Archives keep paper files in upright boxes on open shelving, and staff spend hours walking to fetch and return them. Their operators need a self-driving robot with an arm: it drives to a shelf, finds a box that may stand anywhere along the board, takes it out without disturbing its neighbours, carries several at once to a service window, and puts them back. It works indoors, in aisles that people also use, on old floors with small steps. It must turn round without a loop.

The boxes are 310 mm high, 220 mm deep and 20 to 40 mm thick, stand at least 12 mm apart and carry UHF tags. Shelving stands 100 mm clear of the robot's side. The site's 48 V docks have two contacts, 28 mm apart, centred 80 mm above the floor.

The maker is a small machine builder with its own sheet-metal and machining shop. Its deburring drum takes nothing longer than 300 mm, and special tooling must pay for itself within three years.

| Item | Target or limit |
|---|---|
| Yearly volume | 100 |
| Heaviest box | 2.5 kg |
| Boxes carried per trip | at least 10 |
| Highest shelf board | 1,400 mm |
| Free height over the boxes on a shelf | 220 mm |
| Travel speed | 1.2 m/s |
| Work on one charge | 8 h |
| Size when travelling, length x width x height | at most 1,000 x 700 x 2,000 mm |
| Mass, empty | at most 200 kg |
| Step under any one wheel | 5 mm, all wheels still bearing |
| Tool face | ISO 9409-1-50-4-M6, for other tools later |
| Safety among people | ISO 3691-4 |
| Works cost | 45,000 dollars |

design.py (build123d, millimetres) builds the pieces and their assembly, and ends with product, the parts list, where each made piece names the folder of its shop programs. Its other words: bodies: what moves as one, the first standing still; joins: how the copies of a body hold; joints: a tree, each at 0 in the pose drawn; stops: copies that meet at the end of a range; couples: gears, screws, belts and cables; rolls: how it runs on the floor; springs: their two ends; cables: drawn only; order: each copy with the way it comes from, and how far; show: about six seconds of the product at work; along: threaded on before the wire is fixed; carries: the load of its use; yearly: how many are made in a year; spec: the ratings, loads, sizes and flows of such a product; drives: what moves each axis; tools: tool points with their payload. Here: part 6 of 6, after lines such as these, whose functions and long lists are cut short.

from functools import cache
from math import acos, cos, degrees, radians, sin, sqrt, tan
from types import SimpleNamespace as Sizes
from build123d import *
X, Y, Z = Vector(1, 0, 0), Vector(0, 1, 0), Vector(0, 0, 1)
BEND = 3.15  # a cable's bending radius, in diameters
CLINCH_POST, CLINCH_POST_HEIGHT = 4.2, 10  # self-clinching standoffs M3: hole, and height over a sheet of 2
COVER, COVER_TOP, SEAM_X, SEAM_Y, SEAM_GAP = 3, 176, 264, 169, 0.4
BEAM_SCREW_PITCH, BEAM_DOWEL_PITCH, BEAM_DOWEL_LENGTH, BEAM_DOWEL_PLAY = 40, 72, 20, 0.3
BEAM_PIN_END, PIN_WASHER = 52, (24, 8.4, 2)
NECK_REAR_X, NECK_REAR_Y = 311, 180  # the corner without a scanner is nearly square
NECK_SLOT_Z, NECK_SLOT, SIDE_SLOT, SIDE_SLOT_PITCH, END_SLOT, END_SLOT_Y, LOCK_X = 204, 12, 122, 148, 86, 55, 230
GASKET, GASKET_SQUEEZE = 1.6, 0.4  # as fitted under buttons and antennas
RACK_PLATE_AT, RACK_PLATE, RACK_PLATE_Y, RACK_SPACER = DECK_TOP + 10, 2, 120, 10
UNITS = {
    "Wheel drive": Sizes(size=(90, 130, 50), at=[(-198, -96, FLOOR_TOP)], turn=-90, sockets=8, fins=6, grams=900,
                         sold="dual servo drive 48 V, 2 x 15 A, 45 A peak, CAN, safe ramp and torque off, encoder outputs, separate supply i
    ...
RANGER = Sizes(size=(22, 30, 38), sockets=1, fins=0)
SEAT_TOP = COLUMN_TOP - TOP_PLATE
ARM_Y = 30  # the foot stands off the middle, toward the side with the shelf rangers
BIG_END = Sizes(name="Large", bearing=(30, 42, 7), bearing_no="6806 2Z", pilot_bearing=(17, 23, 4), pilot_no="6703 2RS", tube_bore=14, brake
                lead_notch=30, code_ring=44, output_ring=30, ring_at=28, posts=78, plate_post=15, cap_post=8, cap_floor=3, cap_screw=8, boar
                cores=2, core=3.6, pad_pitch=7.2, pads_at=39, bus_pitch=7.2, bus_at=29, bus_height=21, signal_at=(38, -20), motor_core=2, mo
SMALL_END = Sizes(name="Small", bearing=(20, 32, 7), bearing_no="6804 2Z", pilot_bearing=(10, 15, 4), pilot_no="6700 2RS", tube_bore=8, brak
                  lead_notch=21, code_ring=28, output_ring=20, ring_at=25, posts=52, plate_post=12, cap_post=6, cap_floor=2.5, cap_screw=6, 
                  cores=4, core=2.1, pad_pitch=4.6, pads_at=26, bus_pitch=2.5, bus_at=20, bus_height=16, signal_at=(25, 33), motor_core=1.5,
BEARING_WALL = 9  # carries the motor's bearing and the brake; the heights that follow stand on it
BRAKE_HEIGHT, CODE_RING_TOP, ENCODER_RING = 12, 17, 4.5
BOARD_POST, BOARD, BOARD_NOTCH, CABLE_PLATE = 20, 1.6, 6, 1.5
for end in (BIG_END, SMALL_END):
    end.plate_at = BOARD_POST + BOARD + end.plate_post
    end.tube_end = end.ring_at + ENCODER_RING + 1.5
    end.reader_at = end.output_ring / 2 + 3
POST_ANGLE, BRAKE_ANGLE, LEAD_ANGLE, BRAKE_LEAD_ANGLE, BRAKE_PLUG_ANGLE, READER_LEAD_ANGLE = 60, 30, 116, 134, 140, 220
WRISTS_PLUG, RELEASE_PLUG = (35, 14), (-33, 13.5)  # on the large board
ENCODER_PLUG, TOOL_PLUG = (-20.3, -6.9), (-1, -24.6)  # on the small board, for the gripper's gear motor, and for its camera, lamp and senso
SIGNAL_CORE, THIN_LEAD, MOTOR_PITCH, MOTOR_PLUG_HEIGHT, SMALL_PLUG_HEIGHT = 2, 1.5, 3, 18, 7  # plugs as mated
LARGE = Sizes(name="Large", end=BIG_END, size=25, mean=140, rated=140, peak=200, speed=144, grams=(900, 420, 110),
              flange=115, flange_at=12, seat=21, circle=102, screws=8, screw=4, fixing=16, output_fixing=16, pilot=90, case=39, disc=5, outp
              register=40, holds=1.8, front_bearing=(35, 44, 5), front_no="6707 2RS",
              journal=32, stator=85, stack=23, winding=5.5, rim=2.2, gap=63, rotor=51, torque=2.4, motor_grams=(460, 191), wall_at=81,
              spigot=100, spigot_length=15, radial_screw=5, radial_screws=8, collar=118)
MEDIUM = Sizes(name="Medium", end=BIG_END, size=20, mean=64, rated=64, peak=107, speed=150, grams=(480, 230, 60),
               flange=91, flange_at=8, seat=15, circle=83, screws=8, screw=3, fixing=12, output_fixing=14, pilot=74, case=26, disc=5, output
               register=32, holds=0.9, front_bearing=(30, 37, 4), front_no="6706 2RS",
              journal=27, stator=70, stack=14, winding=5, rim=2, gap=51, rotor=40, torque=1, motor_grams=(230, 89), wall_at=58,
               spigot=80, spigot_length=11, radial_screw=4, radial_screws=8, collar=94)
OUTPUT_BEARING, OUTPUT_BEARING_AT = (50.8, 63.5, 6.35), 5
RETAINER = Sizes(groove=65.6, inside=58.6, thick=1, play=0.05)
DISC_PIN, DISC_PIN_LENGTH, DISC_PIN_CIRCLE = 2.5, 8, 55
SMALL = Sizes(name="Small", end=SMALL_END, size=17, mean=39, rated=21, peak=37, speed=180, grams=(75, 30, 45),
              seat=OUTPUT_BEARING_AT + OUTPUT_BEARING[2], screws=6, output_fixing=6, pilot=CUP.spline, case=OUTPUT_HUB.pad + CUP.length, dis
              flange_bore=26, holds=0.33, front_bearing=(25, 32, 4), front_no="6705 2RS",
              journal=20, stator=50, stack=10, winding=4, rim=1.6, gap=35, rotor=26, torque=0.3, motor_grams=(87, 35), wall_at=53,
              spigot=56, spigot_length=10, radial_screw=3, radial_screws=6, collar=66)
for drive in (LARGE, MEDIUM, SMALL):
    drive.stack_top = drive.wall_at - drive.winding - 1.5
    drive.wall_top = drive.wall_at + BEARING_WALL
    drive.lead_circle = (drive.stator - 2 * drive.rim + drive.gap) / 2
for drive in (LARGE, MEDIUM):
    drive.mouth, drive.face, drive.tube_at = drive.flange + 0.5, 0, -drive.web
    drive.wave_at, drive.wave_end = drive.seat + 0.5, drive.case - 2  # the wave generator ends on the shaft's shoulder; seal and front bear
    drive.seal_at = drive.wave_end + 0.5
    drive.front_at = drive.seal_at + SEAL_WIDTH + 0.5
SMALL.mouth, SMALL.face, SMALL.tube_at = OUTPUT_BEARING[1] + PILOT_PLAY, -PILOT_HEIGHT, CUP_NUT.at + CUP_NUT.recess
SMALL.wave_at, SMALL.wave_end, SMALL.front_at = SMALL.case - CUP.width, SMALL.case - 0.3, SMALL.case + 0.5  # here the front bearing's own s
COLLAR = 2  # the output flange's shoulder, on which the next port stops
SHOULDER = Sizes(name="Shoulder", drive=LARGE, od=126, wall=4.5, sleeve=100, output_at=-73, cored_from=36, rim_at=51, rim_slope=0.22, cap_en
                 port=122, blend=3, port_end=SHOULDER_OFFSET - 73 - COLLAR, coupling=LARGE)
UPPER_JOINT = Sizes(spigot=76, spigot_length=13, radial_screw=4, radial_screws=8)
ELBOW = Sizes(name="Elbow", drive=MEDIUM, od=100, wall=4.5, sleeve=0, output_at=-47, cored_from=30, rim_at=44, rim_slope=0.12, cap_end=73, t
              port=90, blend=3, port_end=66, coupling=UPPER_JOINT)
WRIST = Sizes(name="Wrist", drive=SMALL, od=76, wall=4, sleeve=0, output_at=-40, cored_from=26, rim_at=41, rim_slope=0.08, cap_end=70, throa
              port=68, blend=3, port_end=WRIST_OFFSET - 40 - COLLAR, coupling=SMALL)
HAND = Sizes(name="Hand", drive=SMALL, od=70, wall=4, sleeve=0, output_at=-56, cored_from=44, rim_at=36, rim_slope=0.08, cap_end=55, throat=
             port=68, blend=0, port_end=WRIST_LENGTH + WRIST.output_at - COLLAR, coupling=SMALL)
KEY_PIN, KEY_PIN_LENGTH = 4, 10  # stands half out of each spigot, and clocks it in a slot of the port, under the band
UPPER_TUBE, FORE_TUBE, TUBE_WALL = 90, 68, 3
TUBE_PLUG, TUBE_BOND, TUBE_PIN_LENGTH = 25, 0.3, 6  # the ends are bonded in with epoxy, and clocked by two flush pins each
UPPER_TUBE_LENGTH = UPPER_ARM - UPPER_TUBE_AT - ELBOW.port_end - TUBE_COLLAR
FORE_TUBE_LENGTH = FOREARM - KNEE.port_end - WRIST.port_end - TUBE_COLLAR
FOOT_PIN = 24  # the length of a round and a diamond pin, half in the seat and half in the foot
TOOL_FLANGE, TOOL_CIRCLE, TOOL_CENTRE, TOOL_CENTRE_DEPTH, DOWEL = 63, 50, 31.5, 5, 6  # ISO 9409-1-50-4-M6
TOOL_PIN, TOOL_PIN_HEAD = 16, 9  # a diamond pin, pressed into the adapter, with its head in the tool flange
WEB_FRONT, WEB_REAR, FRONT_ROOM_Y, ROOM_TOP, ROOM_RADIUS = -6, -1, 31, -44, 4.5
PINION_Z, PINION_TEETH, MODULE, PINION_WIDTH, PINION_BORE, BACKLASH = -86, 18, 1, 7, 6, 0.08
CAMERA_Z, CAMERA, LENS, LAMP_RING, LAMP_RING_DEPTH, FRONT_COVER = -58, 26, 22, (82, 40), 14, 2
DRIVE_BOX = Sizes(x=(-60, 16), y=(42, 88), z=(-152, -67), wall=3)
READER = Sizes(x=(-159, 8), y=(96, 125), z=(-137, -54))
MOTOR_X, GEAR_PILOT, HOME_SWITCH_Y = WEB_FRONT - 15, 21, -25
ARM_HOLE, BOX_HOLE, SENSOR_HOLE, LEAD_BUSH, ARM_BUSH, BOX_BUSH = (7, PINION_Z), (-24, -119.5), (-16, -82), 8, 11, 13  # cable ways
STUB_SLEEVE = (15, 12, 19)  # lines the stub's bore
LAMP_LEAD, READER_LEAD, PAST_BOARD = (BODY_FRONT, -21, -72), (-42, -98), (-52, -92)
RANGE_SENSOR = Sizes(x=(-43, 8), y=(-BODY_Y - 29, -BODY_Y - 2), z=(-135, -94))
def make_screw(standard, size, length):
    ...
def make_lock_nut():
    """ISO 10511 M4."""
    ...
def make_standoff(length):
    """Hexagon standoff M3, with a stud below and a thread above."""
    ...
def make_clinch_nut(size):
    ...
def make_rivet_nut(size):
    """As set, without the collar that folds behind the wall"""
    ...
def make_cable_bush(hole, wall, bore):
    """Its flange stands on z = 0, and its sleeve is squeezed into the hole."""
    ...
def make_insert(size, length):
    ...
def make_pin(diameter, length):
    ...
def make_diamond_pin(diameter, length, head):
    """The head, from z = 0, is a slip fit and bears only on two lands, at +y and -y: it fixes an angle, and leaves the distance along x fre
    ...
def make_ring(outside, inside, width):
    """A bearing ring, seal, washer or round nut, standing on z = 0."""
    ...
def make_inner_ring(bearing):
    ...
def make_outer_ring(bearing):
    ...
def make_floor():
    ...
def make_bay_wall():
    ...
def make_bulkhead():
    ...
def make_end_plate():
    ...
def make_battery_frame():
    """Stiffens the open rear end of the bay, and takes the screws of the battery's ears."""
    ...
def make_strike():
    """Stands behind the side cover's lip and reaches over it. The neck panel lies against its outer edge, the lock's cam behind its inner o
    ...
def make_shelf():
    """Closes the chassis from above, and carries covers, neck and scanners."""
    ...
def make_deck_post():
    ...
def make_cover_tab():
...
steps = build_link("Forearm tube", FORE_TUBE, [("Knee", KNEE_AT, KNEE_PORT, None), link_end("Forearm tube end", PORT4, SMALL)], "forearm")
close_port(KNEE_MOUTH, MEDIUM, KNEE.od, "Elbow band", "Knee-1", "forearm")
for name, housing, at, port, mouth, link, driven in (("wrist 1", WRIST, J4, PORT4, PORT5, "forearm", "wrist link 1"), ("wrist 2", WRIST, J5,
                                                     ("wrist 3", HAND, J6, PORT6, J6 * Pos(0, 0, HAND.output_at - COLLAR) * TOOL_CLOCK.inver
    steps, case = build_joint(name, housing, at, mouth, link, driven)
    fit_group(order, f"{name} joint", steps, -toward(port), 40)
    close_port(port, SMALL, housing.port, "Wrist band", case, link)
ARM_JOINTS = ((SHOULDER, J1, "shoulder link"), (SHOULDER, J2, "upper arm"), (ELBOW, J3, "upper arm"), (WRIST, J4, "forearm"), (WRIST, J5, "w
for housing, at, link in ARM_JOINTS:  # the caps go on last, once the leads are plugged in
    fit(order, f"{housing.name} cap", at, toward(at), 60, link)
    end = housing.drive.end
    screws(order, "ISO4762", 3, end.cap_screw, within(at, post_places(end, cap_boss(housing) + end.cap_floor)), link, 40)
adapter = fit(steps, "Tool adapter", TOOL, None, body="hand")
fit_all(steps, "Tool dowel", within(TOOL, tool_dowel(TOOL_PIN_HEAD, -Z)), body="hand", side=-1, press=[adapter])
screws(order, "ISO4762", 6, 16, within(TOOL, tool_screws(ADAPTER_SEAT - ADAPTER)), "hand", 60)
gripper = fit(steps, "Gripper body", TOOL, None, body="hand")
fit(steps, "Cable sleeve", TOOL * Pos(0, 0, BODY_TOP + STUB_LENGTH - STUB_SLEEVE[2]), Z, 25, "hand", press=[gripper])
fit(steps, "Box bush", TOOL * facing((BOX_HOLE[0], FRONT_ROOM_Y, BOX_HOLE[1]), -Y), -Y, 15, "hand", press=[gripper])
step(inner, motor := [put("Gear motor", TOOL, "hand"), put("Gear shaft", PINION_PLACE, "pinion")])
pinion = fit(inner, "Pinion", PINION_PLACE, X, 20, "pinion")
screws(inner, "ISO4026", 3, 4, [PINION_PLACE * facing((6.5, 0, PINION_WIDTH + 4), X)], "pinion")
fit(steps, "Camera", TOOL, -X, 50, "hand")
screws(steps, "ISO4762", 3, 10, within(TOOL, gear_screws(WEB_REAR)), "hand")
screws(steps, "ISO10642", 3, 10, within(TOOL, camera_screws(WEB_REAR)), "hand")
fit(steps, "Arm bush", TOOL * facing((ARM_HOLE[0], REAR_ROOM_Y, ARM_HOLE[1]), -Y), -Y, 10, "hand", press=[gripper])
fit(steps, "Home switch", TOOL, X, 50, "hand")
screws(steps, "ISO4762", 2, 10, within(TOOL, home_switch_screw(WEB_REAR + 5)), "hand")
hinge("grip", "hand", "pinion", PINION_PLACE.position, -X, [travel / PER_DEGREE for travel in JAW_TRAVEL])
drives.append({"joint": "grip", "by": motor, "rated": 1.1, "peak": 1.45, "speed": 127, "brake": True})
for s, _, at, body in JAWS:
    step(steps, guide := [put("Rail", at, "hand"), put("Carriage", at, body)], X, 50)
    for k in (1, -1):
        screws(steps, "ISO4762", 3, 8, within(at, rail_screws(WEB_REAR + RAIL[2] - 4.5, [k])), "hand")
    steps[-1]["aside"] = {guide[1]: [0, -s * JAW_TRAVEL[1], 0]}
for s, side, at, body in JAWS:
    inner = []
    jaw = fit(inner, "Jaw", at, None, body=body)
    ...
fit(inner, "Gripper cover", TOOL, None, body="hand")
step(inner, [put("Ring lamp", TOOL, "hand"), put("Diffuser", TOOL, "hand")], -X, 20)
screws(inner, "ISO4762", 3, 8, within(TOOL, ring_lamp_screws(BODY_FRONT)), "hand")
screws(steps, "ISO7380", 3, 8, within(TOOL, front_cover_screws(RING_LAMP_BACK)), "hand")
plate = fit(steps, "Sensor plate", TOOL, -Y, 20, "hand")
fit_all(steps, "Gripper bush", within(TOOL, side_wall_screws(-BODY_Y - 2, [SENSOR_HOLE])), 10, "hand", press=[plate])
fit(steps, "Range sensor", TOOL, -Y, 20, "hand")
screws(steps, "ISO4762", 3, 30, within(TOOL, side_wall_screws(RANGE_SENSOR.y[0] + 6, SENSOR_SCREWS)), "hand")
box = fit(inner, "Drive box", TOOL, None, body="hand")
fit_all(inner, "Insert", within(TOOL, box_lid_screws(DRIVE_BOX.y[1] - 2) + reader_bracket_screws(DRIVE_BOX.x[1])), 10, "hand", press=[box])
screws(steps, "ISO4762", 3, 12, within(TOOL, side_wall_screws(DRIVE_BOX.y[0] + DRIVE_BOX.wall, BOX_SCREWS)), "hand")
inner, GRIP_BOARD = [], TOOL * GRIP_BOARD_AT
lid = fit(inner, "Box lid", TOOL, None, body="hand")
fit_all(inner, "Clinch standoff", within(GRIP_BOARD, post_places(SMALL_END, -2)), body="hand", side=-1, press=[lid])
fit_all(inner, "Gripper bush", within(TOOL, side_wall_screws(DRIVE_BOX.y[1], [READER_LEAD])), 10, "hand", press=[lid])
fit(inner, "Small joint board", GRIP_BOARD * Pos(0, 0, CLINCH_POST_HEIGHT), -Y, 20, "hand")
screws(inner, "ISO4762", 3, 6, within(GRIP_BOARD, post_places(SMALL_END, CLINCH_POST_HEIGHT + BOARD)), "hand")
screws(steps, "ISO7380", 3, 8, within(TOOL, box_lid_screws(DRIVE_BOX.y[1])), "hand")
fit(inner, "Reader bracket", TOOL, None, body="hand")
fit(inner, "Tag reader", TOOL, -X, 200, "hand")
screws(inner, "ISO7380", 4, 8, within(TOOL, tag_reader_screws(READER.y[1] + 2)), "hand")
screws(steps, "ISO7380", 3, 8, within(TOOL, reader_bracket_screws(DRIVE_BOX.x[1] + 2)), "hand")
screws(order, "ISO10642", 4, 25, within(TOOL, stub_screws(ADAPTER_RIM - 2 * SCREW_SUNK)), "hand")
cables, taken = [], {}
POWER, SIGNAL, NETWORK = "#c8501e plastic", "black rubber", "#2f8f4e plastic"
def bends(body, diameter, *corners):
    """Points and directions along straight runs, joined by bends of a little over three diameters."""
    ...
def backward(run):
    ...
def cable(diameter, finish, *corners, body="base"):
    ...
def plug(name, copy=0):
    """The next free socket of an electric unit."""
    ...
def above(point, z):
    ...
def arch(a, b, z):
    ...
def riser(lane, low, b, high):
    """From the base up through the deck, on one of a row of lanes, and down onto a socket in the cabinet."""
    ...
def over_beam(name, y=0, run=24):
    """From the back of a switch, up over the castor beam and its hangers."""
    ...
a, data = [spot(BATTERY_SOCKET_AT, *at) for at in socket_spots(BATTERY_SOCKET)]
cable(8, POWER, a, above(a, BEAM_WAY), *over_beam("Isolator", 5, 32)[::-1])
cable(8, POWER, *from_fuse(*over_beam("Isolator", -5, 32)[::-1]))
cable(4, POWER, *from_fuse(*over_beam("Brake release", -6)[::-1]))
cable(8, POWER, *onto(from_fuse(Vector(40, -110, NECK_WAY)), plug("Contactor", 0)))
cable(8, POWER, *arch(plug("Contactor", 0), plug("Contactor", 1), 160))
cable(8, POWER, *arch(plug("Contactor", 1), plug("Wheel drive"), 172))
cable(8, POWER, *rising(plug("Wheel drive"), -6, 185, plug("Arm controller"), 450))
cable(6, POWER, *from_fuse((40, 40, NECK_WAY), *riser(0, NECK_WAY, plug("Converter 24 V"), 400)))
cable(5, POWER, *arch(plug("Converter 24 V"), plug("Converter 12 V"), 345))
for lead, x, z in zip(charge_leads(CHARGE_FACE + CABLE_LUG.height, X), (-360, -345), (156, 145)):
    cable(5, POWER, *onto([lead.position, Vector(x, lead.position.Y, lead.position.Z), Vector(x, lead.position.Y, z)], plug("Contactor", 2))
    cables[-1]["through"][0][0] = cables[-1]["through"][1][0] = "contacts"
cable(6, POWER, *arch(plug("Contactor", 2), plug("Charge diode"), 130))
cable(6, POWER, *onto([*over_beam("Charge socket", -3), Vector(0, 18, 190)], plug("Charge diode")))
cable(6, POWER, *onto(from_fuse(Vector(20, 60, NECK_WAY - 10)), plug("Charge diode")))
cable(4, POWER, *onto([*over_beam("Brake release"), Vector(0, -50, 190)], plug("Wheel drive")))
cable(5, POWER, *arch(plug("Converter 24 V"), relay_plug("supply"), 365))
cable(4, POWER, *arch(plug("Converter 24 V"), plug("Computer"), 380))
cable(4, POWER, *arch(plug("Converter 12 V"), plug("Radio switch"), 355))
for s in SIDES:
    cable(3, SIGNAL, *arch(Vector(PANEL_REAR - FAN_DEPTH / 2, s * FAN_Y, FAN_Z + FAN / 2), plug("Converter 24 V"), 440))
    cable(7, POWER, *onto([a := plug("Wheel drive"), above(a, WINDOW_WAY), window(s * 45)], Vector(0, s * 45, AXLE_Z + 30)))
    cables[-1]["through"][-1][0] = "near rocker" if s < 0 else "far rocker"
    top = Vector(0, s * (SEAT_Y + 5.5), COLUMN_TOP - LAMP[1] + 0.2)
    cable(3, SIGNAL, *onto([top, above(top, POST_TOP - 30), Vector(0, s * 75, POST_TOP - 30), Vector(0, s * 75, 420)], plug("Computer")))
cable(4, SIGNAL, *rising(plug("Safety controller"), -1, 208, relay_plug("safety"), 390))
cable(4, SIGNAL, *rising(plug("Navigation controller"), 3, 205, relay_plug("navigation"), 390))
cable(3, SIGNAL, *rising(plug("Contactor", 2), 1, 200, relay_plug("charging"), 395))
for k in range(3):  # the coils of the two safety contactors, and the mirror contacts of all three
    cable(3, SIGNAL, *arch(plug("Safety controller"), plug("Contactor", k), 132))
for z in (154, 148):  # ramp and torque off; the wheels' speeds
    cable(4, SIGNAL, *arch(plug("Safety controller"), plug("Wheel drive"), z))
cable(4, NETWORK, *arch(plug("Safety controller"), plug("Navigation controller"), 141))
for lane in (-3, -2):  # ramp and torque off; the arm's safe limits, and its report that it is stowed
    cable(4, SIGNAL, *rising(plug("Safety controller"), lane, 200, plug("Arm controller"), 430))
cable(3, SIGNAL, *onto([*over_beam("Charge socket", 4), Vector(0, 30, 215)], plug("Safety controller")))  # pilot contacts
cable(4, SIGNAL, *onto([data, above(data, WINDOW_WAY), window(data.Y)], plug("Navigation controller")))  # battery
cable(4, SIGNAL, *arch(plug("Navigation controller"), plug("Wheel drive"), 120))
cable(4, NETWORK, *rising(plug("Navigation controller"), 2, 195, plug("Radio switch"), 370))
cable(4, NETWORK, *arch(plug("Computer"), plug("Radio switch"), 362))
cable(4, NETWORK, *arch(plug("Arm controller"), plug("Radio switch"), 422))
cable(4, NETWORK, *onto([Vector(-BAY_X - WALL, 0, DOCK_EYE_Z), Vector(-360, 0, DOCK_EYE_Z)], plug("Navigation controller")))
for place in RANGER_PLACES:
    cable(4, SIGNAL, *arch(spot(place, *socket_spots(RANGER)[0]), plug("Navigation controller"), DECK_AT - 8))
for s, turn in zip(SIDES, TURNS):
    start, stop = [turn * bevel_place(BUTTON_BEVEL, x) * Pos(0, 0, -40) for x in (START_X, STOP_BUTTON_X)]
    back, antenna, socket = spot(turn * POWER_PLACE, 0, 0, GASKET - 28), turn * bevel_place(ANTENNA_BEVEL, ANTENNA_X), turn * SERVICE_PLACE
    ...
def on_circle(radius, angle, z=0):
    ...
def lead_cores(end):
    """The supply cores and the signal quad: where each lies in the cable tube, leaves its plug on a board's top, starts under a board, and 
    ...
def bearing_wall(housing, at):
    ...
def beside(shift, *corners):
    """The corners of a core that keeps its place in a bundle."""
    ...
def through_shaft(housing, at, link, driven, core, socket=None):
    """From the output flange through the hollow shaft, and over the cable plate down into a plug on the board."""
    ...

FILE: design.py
def into_port(housing, at, link, reach, core, shift):
    """From under the board, between the bearing wall and the port's upper edge, to its place by the middle of the port, reach from the joint's axis."""
    wall, radius, (x, z) = bearing_wall(housing, at), BEND * core.d, housing.throat
    return bends(link, core.d, spot(wall, above(core.start, BOARD_POST)), spot(wall, core.start - 0.75 * radius * Z), spot(at, x, core.lane, z),
                 spot(at, reach - radius / 2, 0, 0) + shift, spot(at, reach, 0, 0) + shift)


def arm_cable(core, *runs):
    cables.append({"d": core.d, "finish": core.finish, "through": [point for run in runs for point in run]})


def to_flange(housing):
    return housing.port_end + COLLAR - housing.coupling.web - 1


def up_the_column(core):
    return [Vector(0, ARM_Y, z) + toward(J1, core.tube) for z in (COLUMN_WAY, SEAT_TOP)]


COLUMN_WAY, a = 470, plug("Arm controller")
for core in lead_cores(BIG_END):
    arm_cable(core, bends("base", core.d, a + core.tube, above(a + core.tube, COLUMN_WAY), *up_the_column(core)), through_shaft(SHOULDER, J1, "shoulder link", "base", core))
    arm_cable(core, into_port(SHOULDER, J1, "shoulder link", to_flange(SHOULDER), core, shift := toward(J2, core.tube)), through_shaft(SHOULDER, J2, "upper arm", "shoulder link", core))
    arm_cable(core, into_port(SHOULDER, J2, "upper arm", 100, core, shift), backward(into_port(ELBOW, J3, "upper arm", 100, core, shift)))
core = Sizes(d=SIGNAL_CORE, finish=POWER, tube=Vector(-BIG_END.core, 0), plug=Vector(*RELEASE_PLUG, BIG_END.plate_at))  # the waist's brake release
arm_cable(core, bends("base", core.d, *over_beam("Brake release", 6), *riser(6, NECK_SLOT_Z, up_the_column(core)[1], COLUMN_WAY)), through_shaft(SHOULDER, J1, "shoulder link", "base", core))
for core in lead_cores(SMALL_END):
    knee = beside(toward(J3, core.tube), spot(KNEE_AT, 0, 0, 30), KNEE_AT.position, KNEE_PORT.position)
    outlet = on_circle(*BIG_END.signal_at, core.plug.Z) if core.finish == SIGNAL else core.plug + (WRISTS_PLUG[0] - SMALL_END.bus_at, WRISTS_PLUG[1], 0)
    arm_cable(core, backward(through_shaft(ELBOW, J3, "upper arm", "forearm", core, outlet)), bends("forearm", 6, *knee),
              backward(into_port(WRIST, J4, "forearm", to_flange(WRIST), core, knee[-1] - KNEE_PORT.position)))
    for at, link, housing, onward, driven in ((J4, "forearm", WRIST, J5, "wrist link 1"), (J5, "wrist link 1", HAND, J6, "wrist link 2")):
        arm_cable(core, backward(through_shaft(WRIST, at, link, driven, core)), backward(into_port(housing, onward, driven, to_flange(housing), core, toward(at, core.tube))))

for housing, at, link in ARM_JOINTS:  # motor and brake rise through the board's notch; their sockets and the output reader's are on top
    drive, end, wall, top = housing.drive, housing.drive.end, bearing_wall(housing, at), BOARD_POST + BOARD
    for k in (-1, 0, 1):
        shift, pin = on_circle(0.58 * end.motor_core, LEAD_ANGLE + 210 + 120 * k), Vector(k * MOTOR_PITCH, end.motor_at, top)
        way = [on_circle(radius, LEAD_ANGLE, z) + shift for radius, z in ((drive.lead_circle / 2, -BEARING_WALL - 1.5), (drive.lead_circle / 2, 3), (end.notch_at, BOARD_POST - 3))]
        cable(end.motor_core, POWER, *[spot(wall, p) for p in way[:2] + arch(way[2], pin, top + MOTOR_PLUG_HEIGHT + BEND * end.motor_core)], body=link)
    side, notch = on_circle(end.brake / 2, BRAKE_LEAD_ANGLE, BRAKE_HEIGHT / 2), Vector(end.notch_at + 1.6, 2, BRAKE_HEIGHT / 2).rotate(Axis.Z, LEAD_ANGLE)
    way = [side, *arch(notch, on_circle(end.brake_at, BRAKE_PLUG_ANGLE, top), top + SMALL_PLUG_HEIGHT + BEND * THIN_LEAD)]
    cable(THIN_LEAD, SIGNAL, *[spot(wall, p) for p in way], body=link)
    cable(THIN_LEAD, SIGNAL, *[spot(wall, on_circle(end.reader_at, READER_LEAD_ANGLE, z)) for z in (end.ring_at + ENCODER_RING + 0.5, top)], body=link)


# ---- Gripper
def hand(*corners):
    return [TOOL.position + Vector(c) for c in corners]


def to_pin(x, z, height, pin):
    """Across the drive box, at a height over the board, and down into a plug."""
    return [(x, pin.Y - height, z), pin - height * Y, pin]


def to_box(x, y, z, height, pin):
    """Down beside the gear head, and under it through the wall to a plug on the board; x and z from the middle of the hole."""
    x, z = BOX_HOLE[0] + x, BOX_HOLE[1] + z
    return [(x, y, z), *to_pin(x, z, height, pin)]


def tool_pin(along):
    return spot(GRIP_BOARD_TOP * Pos(TOOL_PLUG), along, 0)


def spare_pin(along):
    """On the absolute encoder's plug, which the gripper has to spare."""
    return spot(GRIP_BOARD_TOP * Rot(0, 0, READER_LEAD_ANGLE), SMALL_END.reader_at, along)


GRIP_BOARD_TOP, SENSOR_MIDDLE = GRIP_BOARD_AT * Pos(0, 0, CLINCH_POST_HEIGHT + BOARD), sum(RANGE_SENSOR.y) / 2
for core in lead_cores(SMALL_END):
    way = beside(toward(J6, core.tube), *hand((0, 0, 0), (0, 0, -27), (26, 8, -38), (26, 8, PINION_Z), (ARM_HOLE[0], 28, PINION_Z), (ARM_HOLE[0], 52, PINION_Z)))
    pin = spot(GRIP_BOARD, above(core.plug, CLINCH_POST_HEIGHT + BOARD))
    arm_cable(core, backward(through_shaft(HAND, J6, "wrist link 2", "hand", core)), bends("hand", core.d, *way, (pin.X, way[-1].Y, pin.Z), pin))
for k in (-1, 0, 1):  # the motor's phases, along the box's floor; then its brake and encoder
    pin, start = spot(GRIP_BOARD_AT, k * MOTOR_PITCH, SMALL_END.motor_at, CLINCH_POST_HEIGHT + BOARD), Vector(MOTOR_X, 47.5, PINION_Z) + Vector(13.5, 0, 0).rotate(Axis.Y, 45 + 8 * k)
    cable(SMALL_END.motor_core, POWER, *hand(start, (pin.X, start.Y, pin.Z), pin), body="hand")
pin, start = spot(GRIP_BOARD_TOP, on_circle(SMALL_END.brake_at, BRAKE_PLUG_ANGLE)), Vector(MOTOR_X, 55, PINION_Z) + Vector(13.5, 0, 0).rotate(Axis.Y, 15)
cable(THIN_LEAD, SIGNAL, *hand(start, (pin.X, start.Y + 2, pin.Z), pin), body="hand")
pin = spot(GRIP_BOARD_AT, *ENCODER_PLUG, CLINCH_POST_HEIGHT + BOARD)
cable(3, SIGNAL, *hand((pin.X, 62, pin.Z), pin), body="hand")
cable(2.5, NETWORK, *hand((-27, -CAMERA / 2, -66), (-27, -24, -66), *to_box(-3, -24, 1, 20, tool_pin(2.5))), body="hand")
cable(1.5, SIGNAL, *hand(Vector(LAMP_LEAD) - FRONT_COVER * X, (-25, *LAMP_LEAD[1:]), *to_box(-1, -19, 3, 21, tool_pin(0.3))), body="hand")
cable(1.5, SIGNAL, *hand((WEB_REAR, HOME_SWITCH_Y + 1.5, PINION_Z + 4.5), (-22.5, -20, PINION_Z + 4.5), *to_box(1.5, -19, 3, 19, tool_pin(-1.3))), body="hand")
cable(2.5, "#9cc8e8 plastic", *hand((2, SENSOR_MIDDLE, RANGE_SENSOR.z[1]), (2, SENSOR_MIDDLE, SENSOR_HOLE[1]), (SENSOR_HOLE[0], SENSOR_MIDDLE, SENSOR_HOLE[1]), (SENSOR_HOLE[0], -24, SENSOR_HOLE[1]),
                                    *to_box(3, -24, 0.5, 14, spare_pin(-2.5))), body="hand")
way = [(READER_LEAD[0], y, READER_LEAD[1]) for y in (READER.y[0], DRIVE_BOX.y[1] - 4)] + [(PAST_BOARD[0], DRIVE_BOX.y[1] - 10, PAST_BOARD[1])]  # the tag reader's, round the board's rim
cable(3, SIGNAL, *hand(*way, *to_pin(*PAST_BOARD, 17, spare_pin(0.3))), body="hand")
pin = spare_pin(2.6)  # the 12 V cores of range sensor and tag reader leave their sheaths here, and go on to the tool plug
cable(THIN_LEAD, POWER, *hand(pin, *to_pin(pin.X, pin.Z, 12, tool_pin(-3))), body="hand")


def placed(piece, shape):
    return [place * shape for place in copies[piece]]


if __name__ == "__main__":
    assembly = Compound(children=[
        *placed("Floor", make_floor()),  # Floor
        *placed("Bay wall", make_bay_wall()),  # Bay wall
        *placed("Bulkhead", make_bulkhead()),  # Bulkhead
        *placed("End plate", make_end_plate()),  # End plate
        *placed("Battery frame", make_battery_frame()),  # Battery frame
        *placed("Castor seat", make_castor_seat()),  # Castor seat
        *placed("Shaft boss", make_shaft_boss()),  # Shaft boss
        *placed("Cover tab", make_cover_tab()),  # Cover tab
        *placed("Rear kerb", make_rear_kerb()),  # Rear kerb
        *placed("Shelf", make_shelf()),  # Shelf
        *placed("Deck post", make_deck_post()),  # Deck post
        *placed("Strike", make_strike()),  # Strike
        *placed("Floor bush", make_cable_bush(*CABLE_BUSHES["Floor bush"])),  # Floor bush
        *placed("Wall bush", make_cable_bush(*CABLE_BUSHES["Wall bush"])),  # Wall bush
        *placed("Beam hanger", make_beam_hanger()),  # Beam hanger
        *placed("Castor beam", make_castor_beam()),  # Castor beam
        *placed("Beam hub", make_beam_hub()),  # Beam hub
        *placed("Beam dowel", make_pin(DOWEL, BEAM_DOWEL_LENGTH)),  # Beam dowel
        *placed("Beam pin", make_beam_pin()),  # Beam pin
        *placed("Pin washer", make_ring(*PIN_WASHER)),  # Pin washer
        *placed("Button screw M8x16", make_screw("ISO7380", 8, 16)),  # Button screw M8x16
        *placed("Castor arm", make_castor_arm()),  # Castor arm
        *placed("Beam screw, thread lock", make_screw("ISO4762", 10, 20)),  # Beam screw, thread lock
        *placed("Cross shaft", make_cross_shaft()),  # Cross shaft
        *placed("Set screw M5x8", make_screw("ISO4026", 5, 8)),  # Set screw M5x8
        *placed("Rocker", make_rocker()),  # Rocker
        *placed("Rocker hub", make_rocker_hub()),  # Rocker hub
        *placed("Stop pin", make_stop_pin()),  # Stop pin
        *placed("Bush", make_bush()),  # Bush
        *placed("Drive case", make_drive_case()),  # Drive case
        *placed("Drive output", make_drive_output()),  # Drive output
        *placed("Button screw M6x16", make_screw("ISO7380", 6, 16)),  # Button screw M6x16
        *placed("Shaft washer", make_ring(30, 8.4, 3)),  # Shaft washer
        *placed("Cap screw M8x16", make_screw("ISO4762", 8, 16)),  # Cap screw M8x16
        *placed("Wheel", make_wheel()),  # Wheel
        *placed("Cap screw M6x20", make_screw("ISO4762", 6, 20)),  # Cap screw M6x20
        *placed("Castor plate", make_castor_plate()),  # Castor plate
        *placed("Castor fork", make_castor_fork()),  # Castor fork
        *placed("Castor wheel", make_castor_wheel()),  # Castor wheel
        *placed("Cap screw M8x12", make_screw("ISO4762", 8, 12)),  # Cap screw M8x12
        *placed("Cable bush", make_cable_bush(*CABLE_BUSHES["Cable bush"])),  # Cable bush
        *placed("Dock recess", make_dock_recess()),  # Dock recess
        *placed("Charge block", make_charge_block()),  # Charge block
        *placed("Cap screw M5x20", make_screw("ISO4762", 5, 20)),  # Cap screw M5x20
        *placed("Charge strip", make_strip()),  # Charge strip
        *placed("Charge spring", make_charge_spring()),  # Charge spring
        *placed("Cable lug", make_cable_lug()),  # Cable lug
        *placed("Terminal nut", make_lock_nut()),  # Terminal nut
        *placed("Guide screw", make_guide_screw()),  # Guide screw
        *placed("Countersunk screw M4x12", make_screw("ISO10642", 4, 12)),  # Countersunk screw M4x12
        *placed("Docking camera", make_dock_eye()),  # Docking camera
        *placed("Cap screw M4x10", make_screw("ISO4762", 4, 10)),  # Cap screw M4x10
        *placed("Standoff M3x8", make_standoff(8)),  # Standoff M3x8
        *placed("Relay board", make_relay_board()),  # Relay board
        *placed("Cap screw M3x6", make_screw("ISO4762", 3, 6)),  # Cap screw M3x6
        *placed("Safety controller", make_unit(UNITS["Safety controller"])),  # Safety controller
        *placed("Contactor", make_unit(UNITS["Contactor"])),  # Contactor
        *placed("Main fuse", make_unit(UNITS["Main fuse"])),  # Main fuse
        *placed("Charge diode", make_unit(UNITS["Charge diode"])),  # Charge diode
        *placed("Wheel drive", make_unit(UNITS["Wheel drive"])),  # Wheel drive
        *placed("Navigation controller", make_unit(UNITS["Navigation controller"])),  # Navigation controller
        *placed("Cap screw M4x8", make_screw("ISO4762", 4, 8)),  # Cap screw M4x8
        *placed("Battery", make_battery()),  # Battery
        *placed("Battery socket", make_battery_socket()),  # Battery socket
        *placed("Battery runner", make_runner()),  # Battery runner
        *placed("Shelf ranger", make_unit(RANGER)),  # Shelf ranger
        *placed("Front cover", make_end_cover(True)),  # Front cover
        *placed("Rear cover", make_end_cover(False)),  # Rear cover
        *placed("Isolator", make_panel_part("key")),  # Isolator
        *placed("Brake release", make_panel_part("key")),  # Brake release
        *placed("Charge socket", make_panel_part("socket")),  # Charge socket
        *placed("Neck spacer", make_ring(10, 4.3, COVER)),  # Neck spacer
        *placed("Button nut", make_ring(28, 22, 6)),  # Button nut
        *placed("Button screw M4x8", make_screw("ISO7380", 4, 8)),  # Button screw M4x8
        *placed("Side cover", make_side_cover()),  # Side cover
        *placed("Button gasket", make_ring(28, 22, GASKET + GASKET_SQUEEZE)),  # Button gasket
        *placed("Stop button", make_panel_part("stop")),  # Stop button
        *placed("Stop head", make_stop_head()),  # Stop head
        *placed("Start button", make_panel_part("start")),  # Start button
        *placed("Power button", make_panel_part("power")),  # Power button
        *placed("Antenna gasket", make_ring(42, 12, GASKET + GASKET_SQUEEZE)),  # Antenna gasket
        *placed("Antenna", make_antenna()),  # Antenna
        *placed("Antenna nut", make_ring(17, 12, 3)),  # Antenna nut
        *placed("Scanner corner", make_corner_cover(True)),  # Scanner corner
        *placed("Service socket", make_service_socket()),  # Service socket
        *placed("Plain corner", make_corner_cover(False)),  # Plain corner
        *placed("Scanner", make_scanner()),  # Scanner
        *placed("Button screw M4x10", make_screw("ISO7380", 4, 10)),  # Button screw M4x10
        *placed("Long neck panel", make_neck_side(NECK_REAR_X)),  # Long neck panel
        *placed("Panel lock", make_panel_lock()),  # Panel lock
        *placed("Lock plug", make_lock_plug()),  # Lock plug
        *placed("Lock nut", make_ring(21, 16, 3)),  # Lock nut
        *placed("Lock cam", make_lock_cam()),  # Lock cam
        *placed("Short neck panel", make_neck_side(SEAM_X)),  # Short neck panel
        *placed("Front neck panel", make_neck_end(True)),  # Front neck panel
        *placed("Rear neck panel", make_neck_end(False)),  # Rear neck panel
        *placed("Long bumper", make_bumper(True)),  # Long bumper
        *placed("Cap screw M4x6", make_screw("ISO4762", 4, 6)),  # Cap screw M4x6
        *placed("Corner bumper", make_bumper(False)),  # Corner bumper
        *placed("Deck", make_deck()),  # Deck
        *placed("Near side panel", make_side_panel(-1)),  # Near side panel
        *placed("Clinch nut", make_clinch_nut(4)),  # Clinch nut
        *placed("Button screw M4x12", make_screw("ISO7380", 4, 12)),  # Button screw M4x12
        *placed("Far side panel", make_side_panel(1)),  # Far side panel
        *placed("Spacer", make_ring(10, 5.3, RACK_SPACER)),  # Spacer
        *placed("Electronics plate", make_rack_plate("Electronics plate")),  # Electronics plate
        *placed("Controller plate", make_rack_plate("Controller plate")),  # Controller plate
        *placed("Arm controller", make_unit(UNITS["Arm controller"])),  # Arm controller
        *placed("Computer", make_unit(UNITS["Computer"])),  # Computer
        *placed("Radio switch", make_unit(UNITS["Radio switch"])),  # Radio switch
        *placed("Converter 24 V", make_unit(UNITS["Converter 24 V"])),  # Converter 24 V
        *placed("Converter 12 V", make_unit(UNITS["Converter 12 V"])),  # Converter 12 V
        *placed("Sill", make_sill()),  # Sill

        *placed("Cabinet post", make_tube(*TUBES["Cabinet post"])),  # Cabinet post
        *placed("Cabinet brace", make_tube(*TUBES["Cabinet brace"])),  # Cabinet brace
        *placed("Cabinet pad", make_cross_plate(*CROSS_PLATES["Cabinet pad"])),  # Cabinet pad
        *placed("Cabinet rail", make_tube(*TUBES["Cabinet rail"])),  # Cabinet rail
        *placed("Cap screw M8x25", make_screw("ISO4762", 8, 25)),  # Cap screw M8x25
        *placed("Hood", make_hood()),  # Hood
        *placed("Hood back", make_hood_back()),  # Hood back
        *placed("Saddle", make_saddle()),  # Saddle
        *placed("Front recess", make_front_recess()),  # Front recess
        *placed("Lid", make_lid()),  # Lid
        *placed("Rear door", make_rear_door()),  # Rear door
        *placed("Fan", make_fan()),  # Fan
        *placed("Column sole", make_cross_plate(*CROSS_PLATES["Column sole"])),  # Column sole
        *placed("Column post", make_column_post()),  # Column post
        *placed("Column head", make_cross_plate(*CROSS_PLATES["Column head"])),  # Column head
        *placed("Column brace", make_tube(*TUBES["Column brace"])),  # Column brace
        *placed("Rivet nut M4", make_rivet_nut(4)),  # Rivet nut M4
        *placed("Rivet nut M6", make_rivet_nut(6)),  # Rivet nut M6
        *placed("Cap screw M10x20", make_screw("ISO4762", 10, 20)),  # Cap screw M10x20
        *placed("Arm seat", make_arm_seat()),  # Arm seat
        *placed("Foot dowel", make_pin(DOWEL, FOOT_PIN)),  # Foot dowel
        *placed("Foot diamond pin", make_diamond_pin(DOWEL, FOOT_PIN, FOOT_PIN / 2)),  # Foot diamond pin
        *placed("Cap screw M10x25", make_screw("ISO4762", 10, 25)),  # Cap screw M10x25
        *placed("Status lamp", make_lamp()),  # Status lamp
        *placed("Cap screw M3x8", make_screw("ISO4762", 3, 8)),  # Cap screw M3x8
        *placed("Column end", make_column_end()),  # Column end
        *placed("Column face", make_column_face()),  # Column face
        *placed("Column top", make_column_top()),  # Column top
        *placed("Countersunk screw M3x8", make_screw("ISO10642", 3, 8)),  # Countersunk screw M3x8
        *placed("Tray", make_tray()),  # Tray
        *placed("Divider", make_divider()),  # Divider
        *placed("Countersunk screw M3x12", make_screw("ISO10642", 3, 12)),  # Countersunk screw M3x12
        *placed("Left cheek", make_cheek(-1)),  # Left cheek
        *placed("Insert", make_insert(3, 6)),  # Insert
        *placed("Left infill", make_infill(-1)),  # Left infill
        *placed("Right cheek", make_cheek(1)),  # Right cheek
        *placed("Right infill", make_infill(1)),  # Right infill
        *placed("Button screw M6x20", make_screw("ISO7380", 6, 20)),  # Button screw M6x20
        *placed("Arm foot", make_arm_foot()),  # Arm foot
        *placed("Cap screw M8x30", make_screw("ISO4762", 8, 30)),  # Cap screw M8x30
        *placed("Foot lug", make_foot_lug()),  # Foot lug
        *placed("Cap screw M6x25", make_screw("ISO4762", 6, 25)),  # Cap screw M6x25
        *placed("Shoulder housing", make_housing(SHOULDER)),  # Shoulder housing
        *placed("Large stator", make_stator(LARGE)),  # Large stator
        *placed("Large bearing inner ring", make_inner_ring(BIG_END.bearing)),  # Large bearing inner ring
        *placed("Large bearing outer ring", make_outer_ring(BIG_END.bearing)),  # Large bearing outer ring
        *placed("Large motor shaft", make_motor_shaft(LARGE)),  # Large motor shaft
        *placed("Large rotor", make_rotor(LARGE)),  # Large rotor
        *placed("Large adapter disc", make_adapter_disc(LARGE)),  # Large adapter disc
        *placed("Large shaft seal", make_shaft_seal(LARGE)),  # Large shaft seal
        *placed("Large front bearing inner ring", make_inner_ring(LARGE.front_bearing)),  # Large front bearing inner ring
        *placed("Large front bearing outer ring", make_outer_ring(LARGE.front_bearing)),  # Large front bearing outer ring
        *placed("Large reducer case", make_reducer_case(LARGE)),  # Large reducer case
        *placed("Large reducer output", make_reducer_output(LARGE)),  # Large reducer output
        *placed("Large wave generator", make_wave_generator(LARGE)),  # Large wave generator
        *placed("Cap screw M4x16", make_screw("ISO4762", 4, 16)),  # Cap screw M4x16
        *placed("Large output flange", make_output_flange(LARGE)),  # Large output flange
        *placed("Large cable tube", make_cable_tube(LARGE)),  # Large cable tube
        *placed("Large output dowel", make_output_dowel(LARGE)),  # Large output dowel
        *placed("Cap screw M5x16", make_screw("ISO4762", 5, 16)),  # Cap screw M5x16
        *placed("Brake key", make_brake_key()),  # Brake key
        *placed("Large brake", make_brake(BIG_END)),  # Large brake
        *placed("Large brake hub", make_brake_hub(BIG_END)),  # Large brake hub
        *placed("Cap screw M3x16", make_screw("ISO4762", 3, 16)),  # Cap screw M3x16
        *placed("Large pilot bearing inner ring", make_inner_ring(BIG_END.pilot_bearing)),  # Large pilot bearing inner ring
        *placed("Large pilot bearing outer ring", make_outer_ring(BIG_END.pilot_bearing)),  # Large pilot bearing outer ring
        *placed("Large code ring", make_code_ring(BIG_END)),  # Large code ring
        *placed("Standoff M3x20", make_standoff(20)),  # Standoff M3x20
        *placed("Large joint board", make_joint_board(BIG_END)),  # Large joint board
        *placed("Large code reader", make_code_reader(BIG_END)),  # Large code reader
        *placed("Standoff M3x15", make_standoff(15)),  # Standoff M3x15
        *placed("Large output ring", make_output_ring(BIG_END)),  # Large output ring
        *placed("Large cable plate", make_cable_plate(BIG_END)),  # Large cable plate
        *placed("Large output reader", make_output_reader(BIG_END)),  # Large output reader
        *placed("Cap screw M2x4", make_screw("ISO4762", 2, 4)),  # Cap screw M2x4
        *placed("Shoulder cap", make_cap(SHOULDER)),  # Shoulder cap
        *placed("Countersunk screw M5x20", make_screw("ISO10642", 5, 20)),  # Countersunk screw M5x20
        *placed("Shoulder band", make_band("Shoulder band")),  # Shoulder band
        *placed("Upper arm tube", make_link_tube(UPPER_TUBE, UPPER_TUBE_LENGTH)),  # Upper arm tube
        *placed("Shoulder tube end", make_tube_end(LARGE, UPPER_TUBE, SHOULDER.port)),  # Shoulder tube end
        *placed("Elbow tube end", make_tube_end(UPPER_JOINT, UPPER_TUBE)),  # Elbow tube end
        *placed("Key pin", make_pin(KEY_PIN, KEY_PIN_LENGTH)),  # Key pin
        *placed("Tube pin", make_pin(KEY_PIN, TUBE_PIN_LENGTH)),  # Tube pin
        *placed("Elbow housing", make_housing(ELBOW)),  # Elbow housing
        *placed("Medium stator", make_stator(MEDIUM)),  # Medium stator
        *placed("Medium motor shaft", make_motor_shaft(MEDIUM)),  # Medium motor shaft
        *placed("Medium rotor", make_rotor(MEDIUM)),  # Medium rotor
        *placed("Medium adapter disc", make_adapter_disc(MEDIUM)),  # Medium adapter disc
        *placed("Medium shaft seal", make_shaft_seal(MEDIUM)),  # Medium shaft seal
        *placed("Medium front bearing inner ring", make_inner_ring(MEDIUM.front_bearing)),  # Medium front bearing inner ring
        *placed("Medium front bearing outer ring", make_outer_ring(MEDIUM.front_bearing)),  # Medium front bearing outer ring
        *placed("Medium reducer case", make_reducer_case(MEDIUM)),  # Medium reducer case
        *placed("Medium reducer output", make_reducer_output(MEDIUM)),  # Medium reducer output
        *placed("Medium wave generator", make_wave_generator(MEDIUM)),  # Medium wave generator
        *placed("Cap screw M3x12", make_screw("ISO4762", 3, 12)),  # Cap screw M3x12
        *placed("Medium output flange", make_output_flange(MEDIUM)),  # Medium output flange
        *placed("Medium cable tube", make_cable_tube(MEDIUM)),  # Medium cable tube
        *placed("Medium output dowel", make_output_dowel(MEDIUM)),  # Medium output dowel
        *placed("Cap screw M4x14", make_screw("ISO4762", 4, 14)),  # Cap screw M4x14
        *placed("Medium brake", make_brake(BIG_END)),  # Medium brake
        *placed("Medium brake hub", make_brake_hub(BIG_END)),  # Medium brake hub
        *placed("Elbow cap", make_cap(ELBOW)),  # Elbow cap
        *placed("Countersunk screw M4x14", make_screw("ISO10642", 4, 14)),  # Countersunk screw M4x14
        *placed("Upper arm band", make_band("Upper arm band")),  # Upper arm band
        *placed("Knee", make_knee()),  # Knee
        *placed("Countersunk screw M4x16", make_screw("ISO10642", 4, 16)),  # Countersunk screw M4x16
        *placed("Elbow band", make_band("Elbow band")),  # Elbow band
        *placed("Forearm tube", make_link_tube(FORE_TUBE, FORE_TUBE_LENGTH)),  # Forearm tube
        *placed("Forearm tube end", make_tube_end(SMALL, FORE_TUBE)),  # Forearm tube end
        *placed("Wrist band", make_band("Wrist band")),  # Wrist band
        *placed("Dark wrist housing", make_housing(WRIST)),  # Dark wrist housing
        *placed("Small stator", make_stator(SMALL)),  # Small stator
        *placed("Small bearing inner ring", make_inner_ring(SMALL_END.bearing)),  # Small bearing inner ring
        *placed("Small bearing outer ring", make_outer_ring(SMALL_END.bearing)),  # Small bearing outer ring
        *placed("Small motor shaft", make_motor_shaft(SMALL)),  # Small motor shaft
        *placed("Small rotor", make_rotor(SMALL)),  # Small rotor
        *placed("Spline carrier", make_spline_carrier()),  # Spline carrier
        *placed("Carrier pin", make_pin(DISC_PIN, DISC_PIN_LENGTH)),  # Carrier pin
        *placed("Small front bearing inner ring", make_inner_ring(SMALL.front_bearing)),  # Small front bearing inner ring
        *placed("Small front bearing outer ring", make_outer_ring(SMALL.front_bearing)),  # Small front bearing outer ring
        *placed("Small wave generator", make_wave_generator(SMALL)),  # Small wave generator
        *placed("Flexspline", make_flexspline()),  # Flexspline
        *placed("Circular spline", make_circular_spline()),  # Circular spline
        *placed("Cup nut", make_cup_nut()),  # Cup nut
        *placed("Output hub", make_output_hub()),  # Output hub
        *placed("Output bearing inner ring", make_inner_ring(OUTPUT_BEARING)),  # Output bearing inner ring
        *placed("Output bearing outer ring", make_outer_ring(OUTPUT_BEARING)),  # Output bearing outer ring
        *placed("Retaining ring", make_ring(RETAINER.groove, RETAINER.inside, RETAINER.thick)),  # Retaining ring
        *placed("Bearing spacer", make_bearing_spacer()),  # Bearing spacer
        *placed("Cap screw M3x10", make_screw("ISO4762", 3, 10)),  # Cap screw M3x10
        *placed("Small output flange", make_output_flange(SMALL)),  # Small output flange
        *placed("Small cable tube", make_cable_tube(SMALL)),  # Small cable tube
        *placed("Small output dowel", make_output_dowel(SMALL)),  # Small output dowel
        *placed("Small brake", make_brake(SMALL_END)),  # Small brake
        *placed("Small brake hub", make_brake_hub(SMALL_END)),  # Small brake hub
        *placed("Cap screw M2.5x16", make_screw("ISO4762", 2.5, 16)),  # Cap screw M2.5x16
        *placed("Small pilot bearing inner ring", make_inner_ring(SMALL_END.pilot_bearing)),  # Small pilot bearing inner ring
        *placed("Small pilot bearing outer ring", make_outer_ring(SMALL_END.pilot_bearing)),  # Small pilot bearing outer ring
        *placed("Small code ring", make_code_ring(SMALL_END)),  # Small code ring
        *placed("Small joint board", make_joint_board(SMALL_END)),  # Small joint board
        *placed("Small code reader", make_code_reader(SMALL_END)),  # Small code reader
        *placed("Standoff M3x12", make_standoff(12)),  # Standoff M3x12
        *placed("Standoff M3x6", make_standoff(6)),  # Standoff M3x6
        *placed("Small output ring", make_output_ring(SMALL_END)),  # Small output ring
        *placed("Small cable plate", make_cable_plate(SMALL_END)),  # Small cable plate
        *placed("Small output reader", make_output_reader(SMALL_END)),  # Small output reader
        *placed("Wrist cap", make_cap(WRIST)),  # Wrist cap
        *placed("Wrist housing", make_housing(WRIST)),  # Wrist housing
        *placed("Hand housing", make_housing(HAND)),  # Hand housing
        *placed("Tool flange", make_tool_flange()),  # Tool flange
        *placed("Hand cap", make_cap(HAND)),  # Hand cap
        *placed("Tool adapter", make_tool_adapter()),  # Tool adapter
        *placed("Tool dowel", make_diamond_pin(DOWEL, TOOL_PIN, TOOL_PIN_HEAD)),  # Tool dowel
        *placed("Cap screw M6x16", make_screw("ISO4762", 6, 16)),  # Cap screw M6x16
        *placed("Gripper body", make_gripper_body()),  # Gripper body
        *placed("Cable sleeve", make_ring(*STUB_SLEEVE)),  # Cable sleeve
        *placed("Box bush", make_cable_bush(*CABLE_BUSHES["Box bush"])),  # Box bush
        *placed("Gear motor", make_gear_motor()),  # Gear motor
        *placed("Gear shaft", make_gear_shaft()),  # Gear shaft
        *placed("Pinion", make_pinion()),  # Pinion
        *placed("Set screw M3x4", make_screw("ISO4026", 3, 4)),  # Set screw M3x4
        *placed("Camera", make_camera()),  # Camera
        *placed("Countersunk screw M3x10", make_screw("ISO10642", 3, 10)),  # Countersunk screw M3x10
        *placed("Gripper bush", make_cable_bush(*CABLE_BUSHES["Gripper bush"])),  # Gripper bush
        *placed("Arm bush", make_cable_bush(*CABLE_BUSHES["Arm bush"])),  # Arm bush
        *placed("Home switch", make_home_switch()),  # Home switch
        *placed("Cap screw M2x10", make_screw("ISO4762", 2, 10)),  # Cap screw M2x10
        *placed("Rail", make_rail()),  # Rail
        *placed("Carriage", make_carriage()),  # Carriage
        *placed("Jaw", make_jaw()),  # Jaw
        *placed("Rack", make_rack()),  # Rack
        *placed("Cap screw M2.5x10", make_screw("ISO4762", 2.5, 10)),  # Cap screw M2.5x10
        *placed("Near blade", make_blade(-1)),  # Near blade
        *placed("Blade facing", make_blade_facing()),  # Blade facing
        *placed("Far blade", make_blade(1)),  # Far blade
        *placed("Gripper cover", make_front_cover()),  # Gripper cover
        *placed("Ring lamp", make_ring_lamp()),  # Ring lamp
        *placed("Diffuser", make_diffuser()),  # Diffuser
        *placed("Button screw M3x8", make_screw("ISO7380", 3, 8)),  # Button screw M3x8
        *placed("Sensor plate", make_sensor_plate()),  # Sensor plate
        *placed("Range sensor", make_range_sensor()),  # Range sensor
        *placed("Cap screw M3x30", make_screw("ISO4762", 3, 30)),  # Cap screw M3x30
        *placed("Drive box", make_drive_box()),  # Drive box
        *placed("Box lid", make_box_lid()),  # Box lid
        *placed("Clinch standoff", make_ring(CLINCH_POST, 3, CLINCH_POST_HEIGHT + 2)),  # Clinch standoff
        *placed("Reader bracket", make_reader_bracket()),  # Reader bracket
        *placed("Tag reader", make_tag_reader()),  # Tag reader
        *placed("Countersunk screw M4x20", make_screw("ISO10642", 4, 20)),  # Countersunk screw M4x20
        *placed("Countersunk screw M4x25", make_screw("ISO10642", 4, 25)),  # Countersunk screw M4x25
    ])

product = {
    "name": "Archive-handling mobile manipulator",
    "yearly": 100,
    "pieces": pieces, "bodies": bodies, "joins": joins, "joints": joints, "couples": couples, "drives": drives, "stops": stops, "springs": springs, "cables": cables, "order": order,
    "tools": [{"on": "Near blade-1", "at": tuple(spot(TOOL, GRIP_X, 0, GRIP_Z)), "payload_kg": 2.5}],
    "rolls": {"along": [-1, 0, 0], "wheels": wheels},
    "carries": [{"on": [f"Tray-{k}"], "newtons": 150} for k in (1, 2)],
    "show": [{"move": {"waist": -180, "wrist 3": 180}, "seconds": 2},  # the travelling pose: the whole gripper lies over the base
             {"move": {"roll": 400}, "seconds": 0.9},  # to the shelf
             {"move": {"waist": -90, "wrist 3": 0}, "seconds": 1.6},
             {"move": {"wrist 2": 20, "grip": -35}, "seconds": 0.6},  # the camera finds the box
             {"move": {"shoulder": -50, "elbow": 50, "wrist 2": 0, "grip": 45}, "seconds": 0.8},  # the blades are 58 wide, where a full rack leaves 64
             {"move": {"grip": 80}, "seconds": 0.6},  # on a box 38 thick, with 3.6 for each blade's spring
             {"move": {"shoulder": 0, "elbow": 0}, "seconds": 0.6},
             {"move": {"waist": 19, "shoulder": -8, "elbow": -14, "wrist 1": -22, "wrist 3": 161}, "seconds": 1.2},
             {"move": {"shoulder": -16, "elbow": -23, "wrist 1": -39}, "seconds": 0.4},  # down into a slot of the front rack
             {"move": {"shoulder": -30, "elbow": -29, "wrist 1": -59}, "seconds": 0.4},  # the box is 310 high: the blades hold its upper half and stay above the dividers
             {"move": {"grip": 45}, "seconds": 0.5}],
    "spec": {"grams": 170000, "volts": 48, "run_hours": 8,
             "mates": [["Tool flange-1", f"PCD {TOOL_CIRCLE}"]]},
}
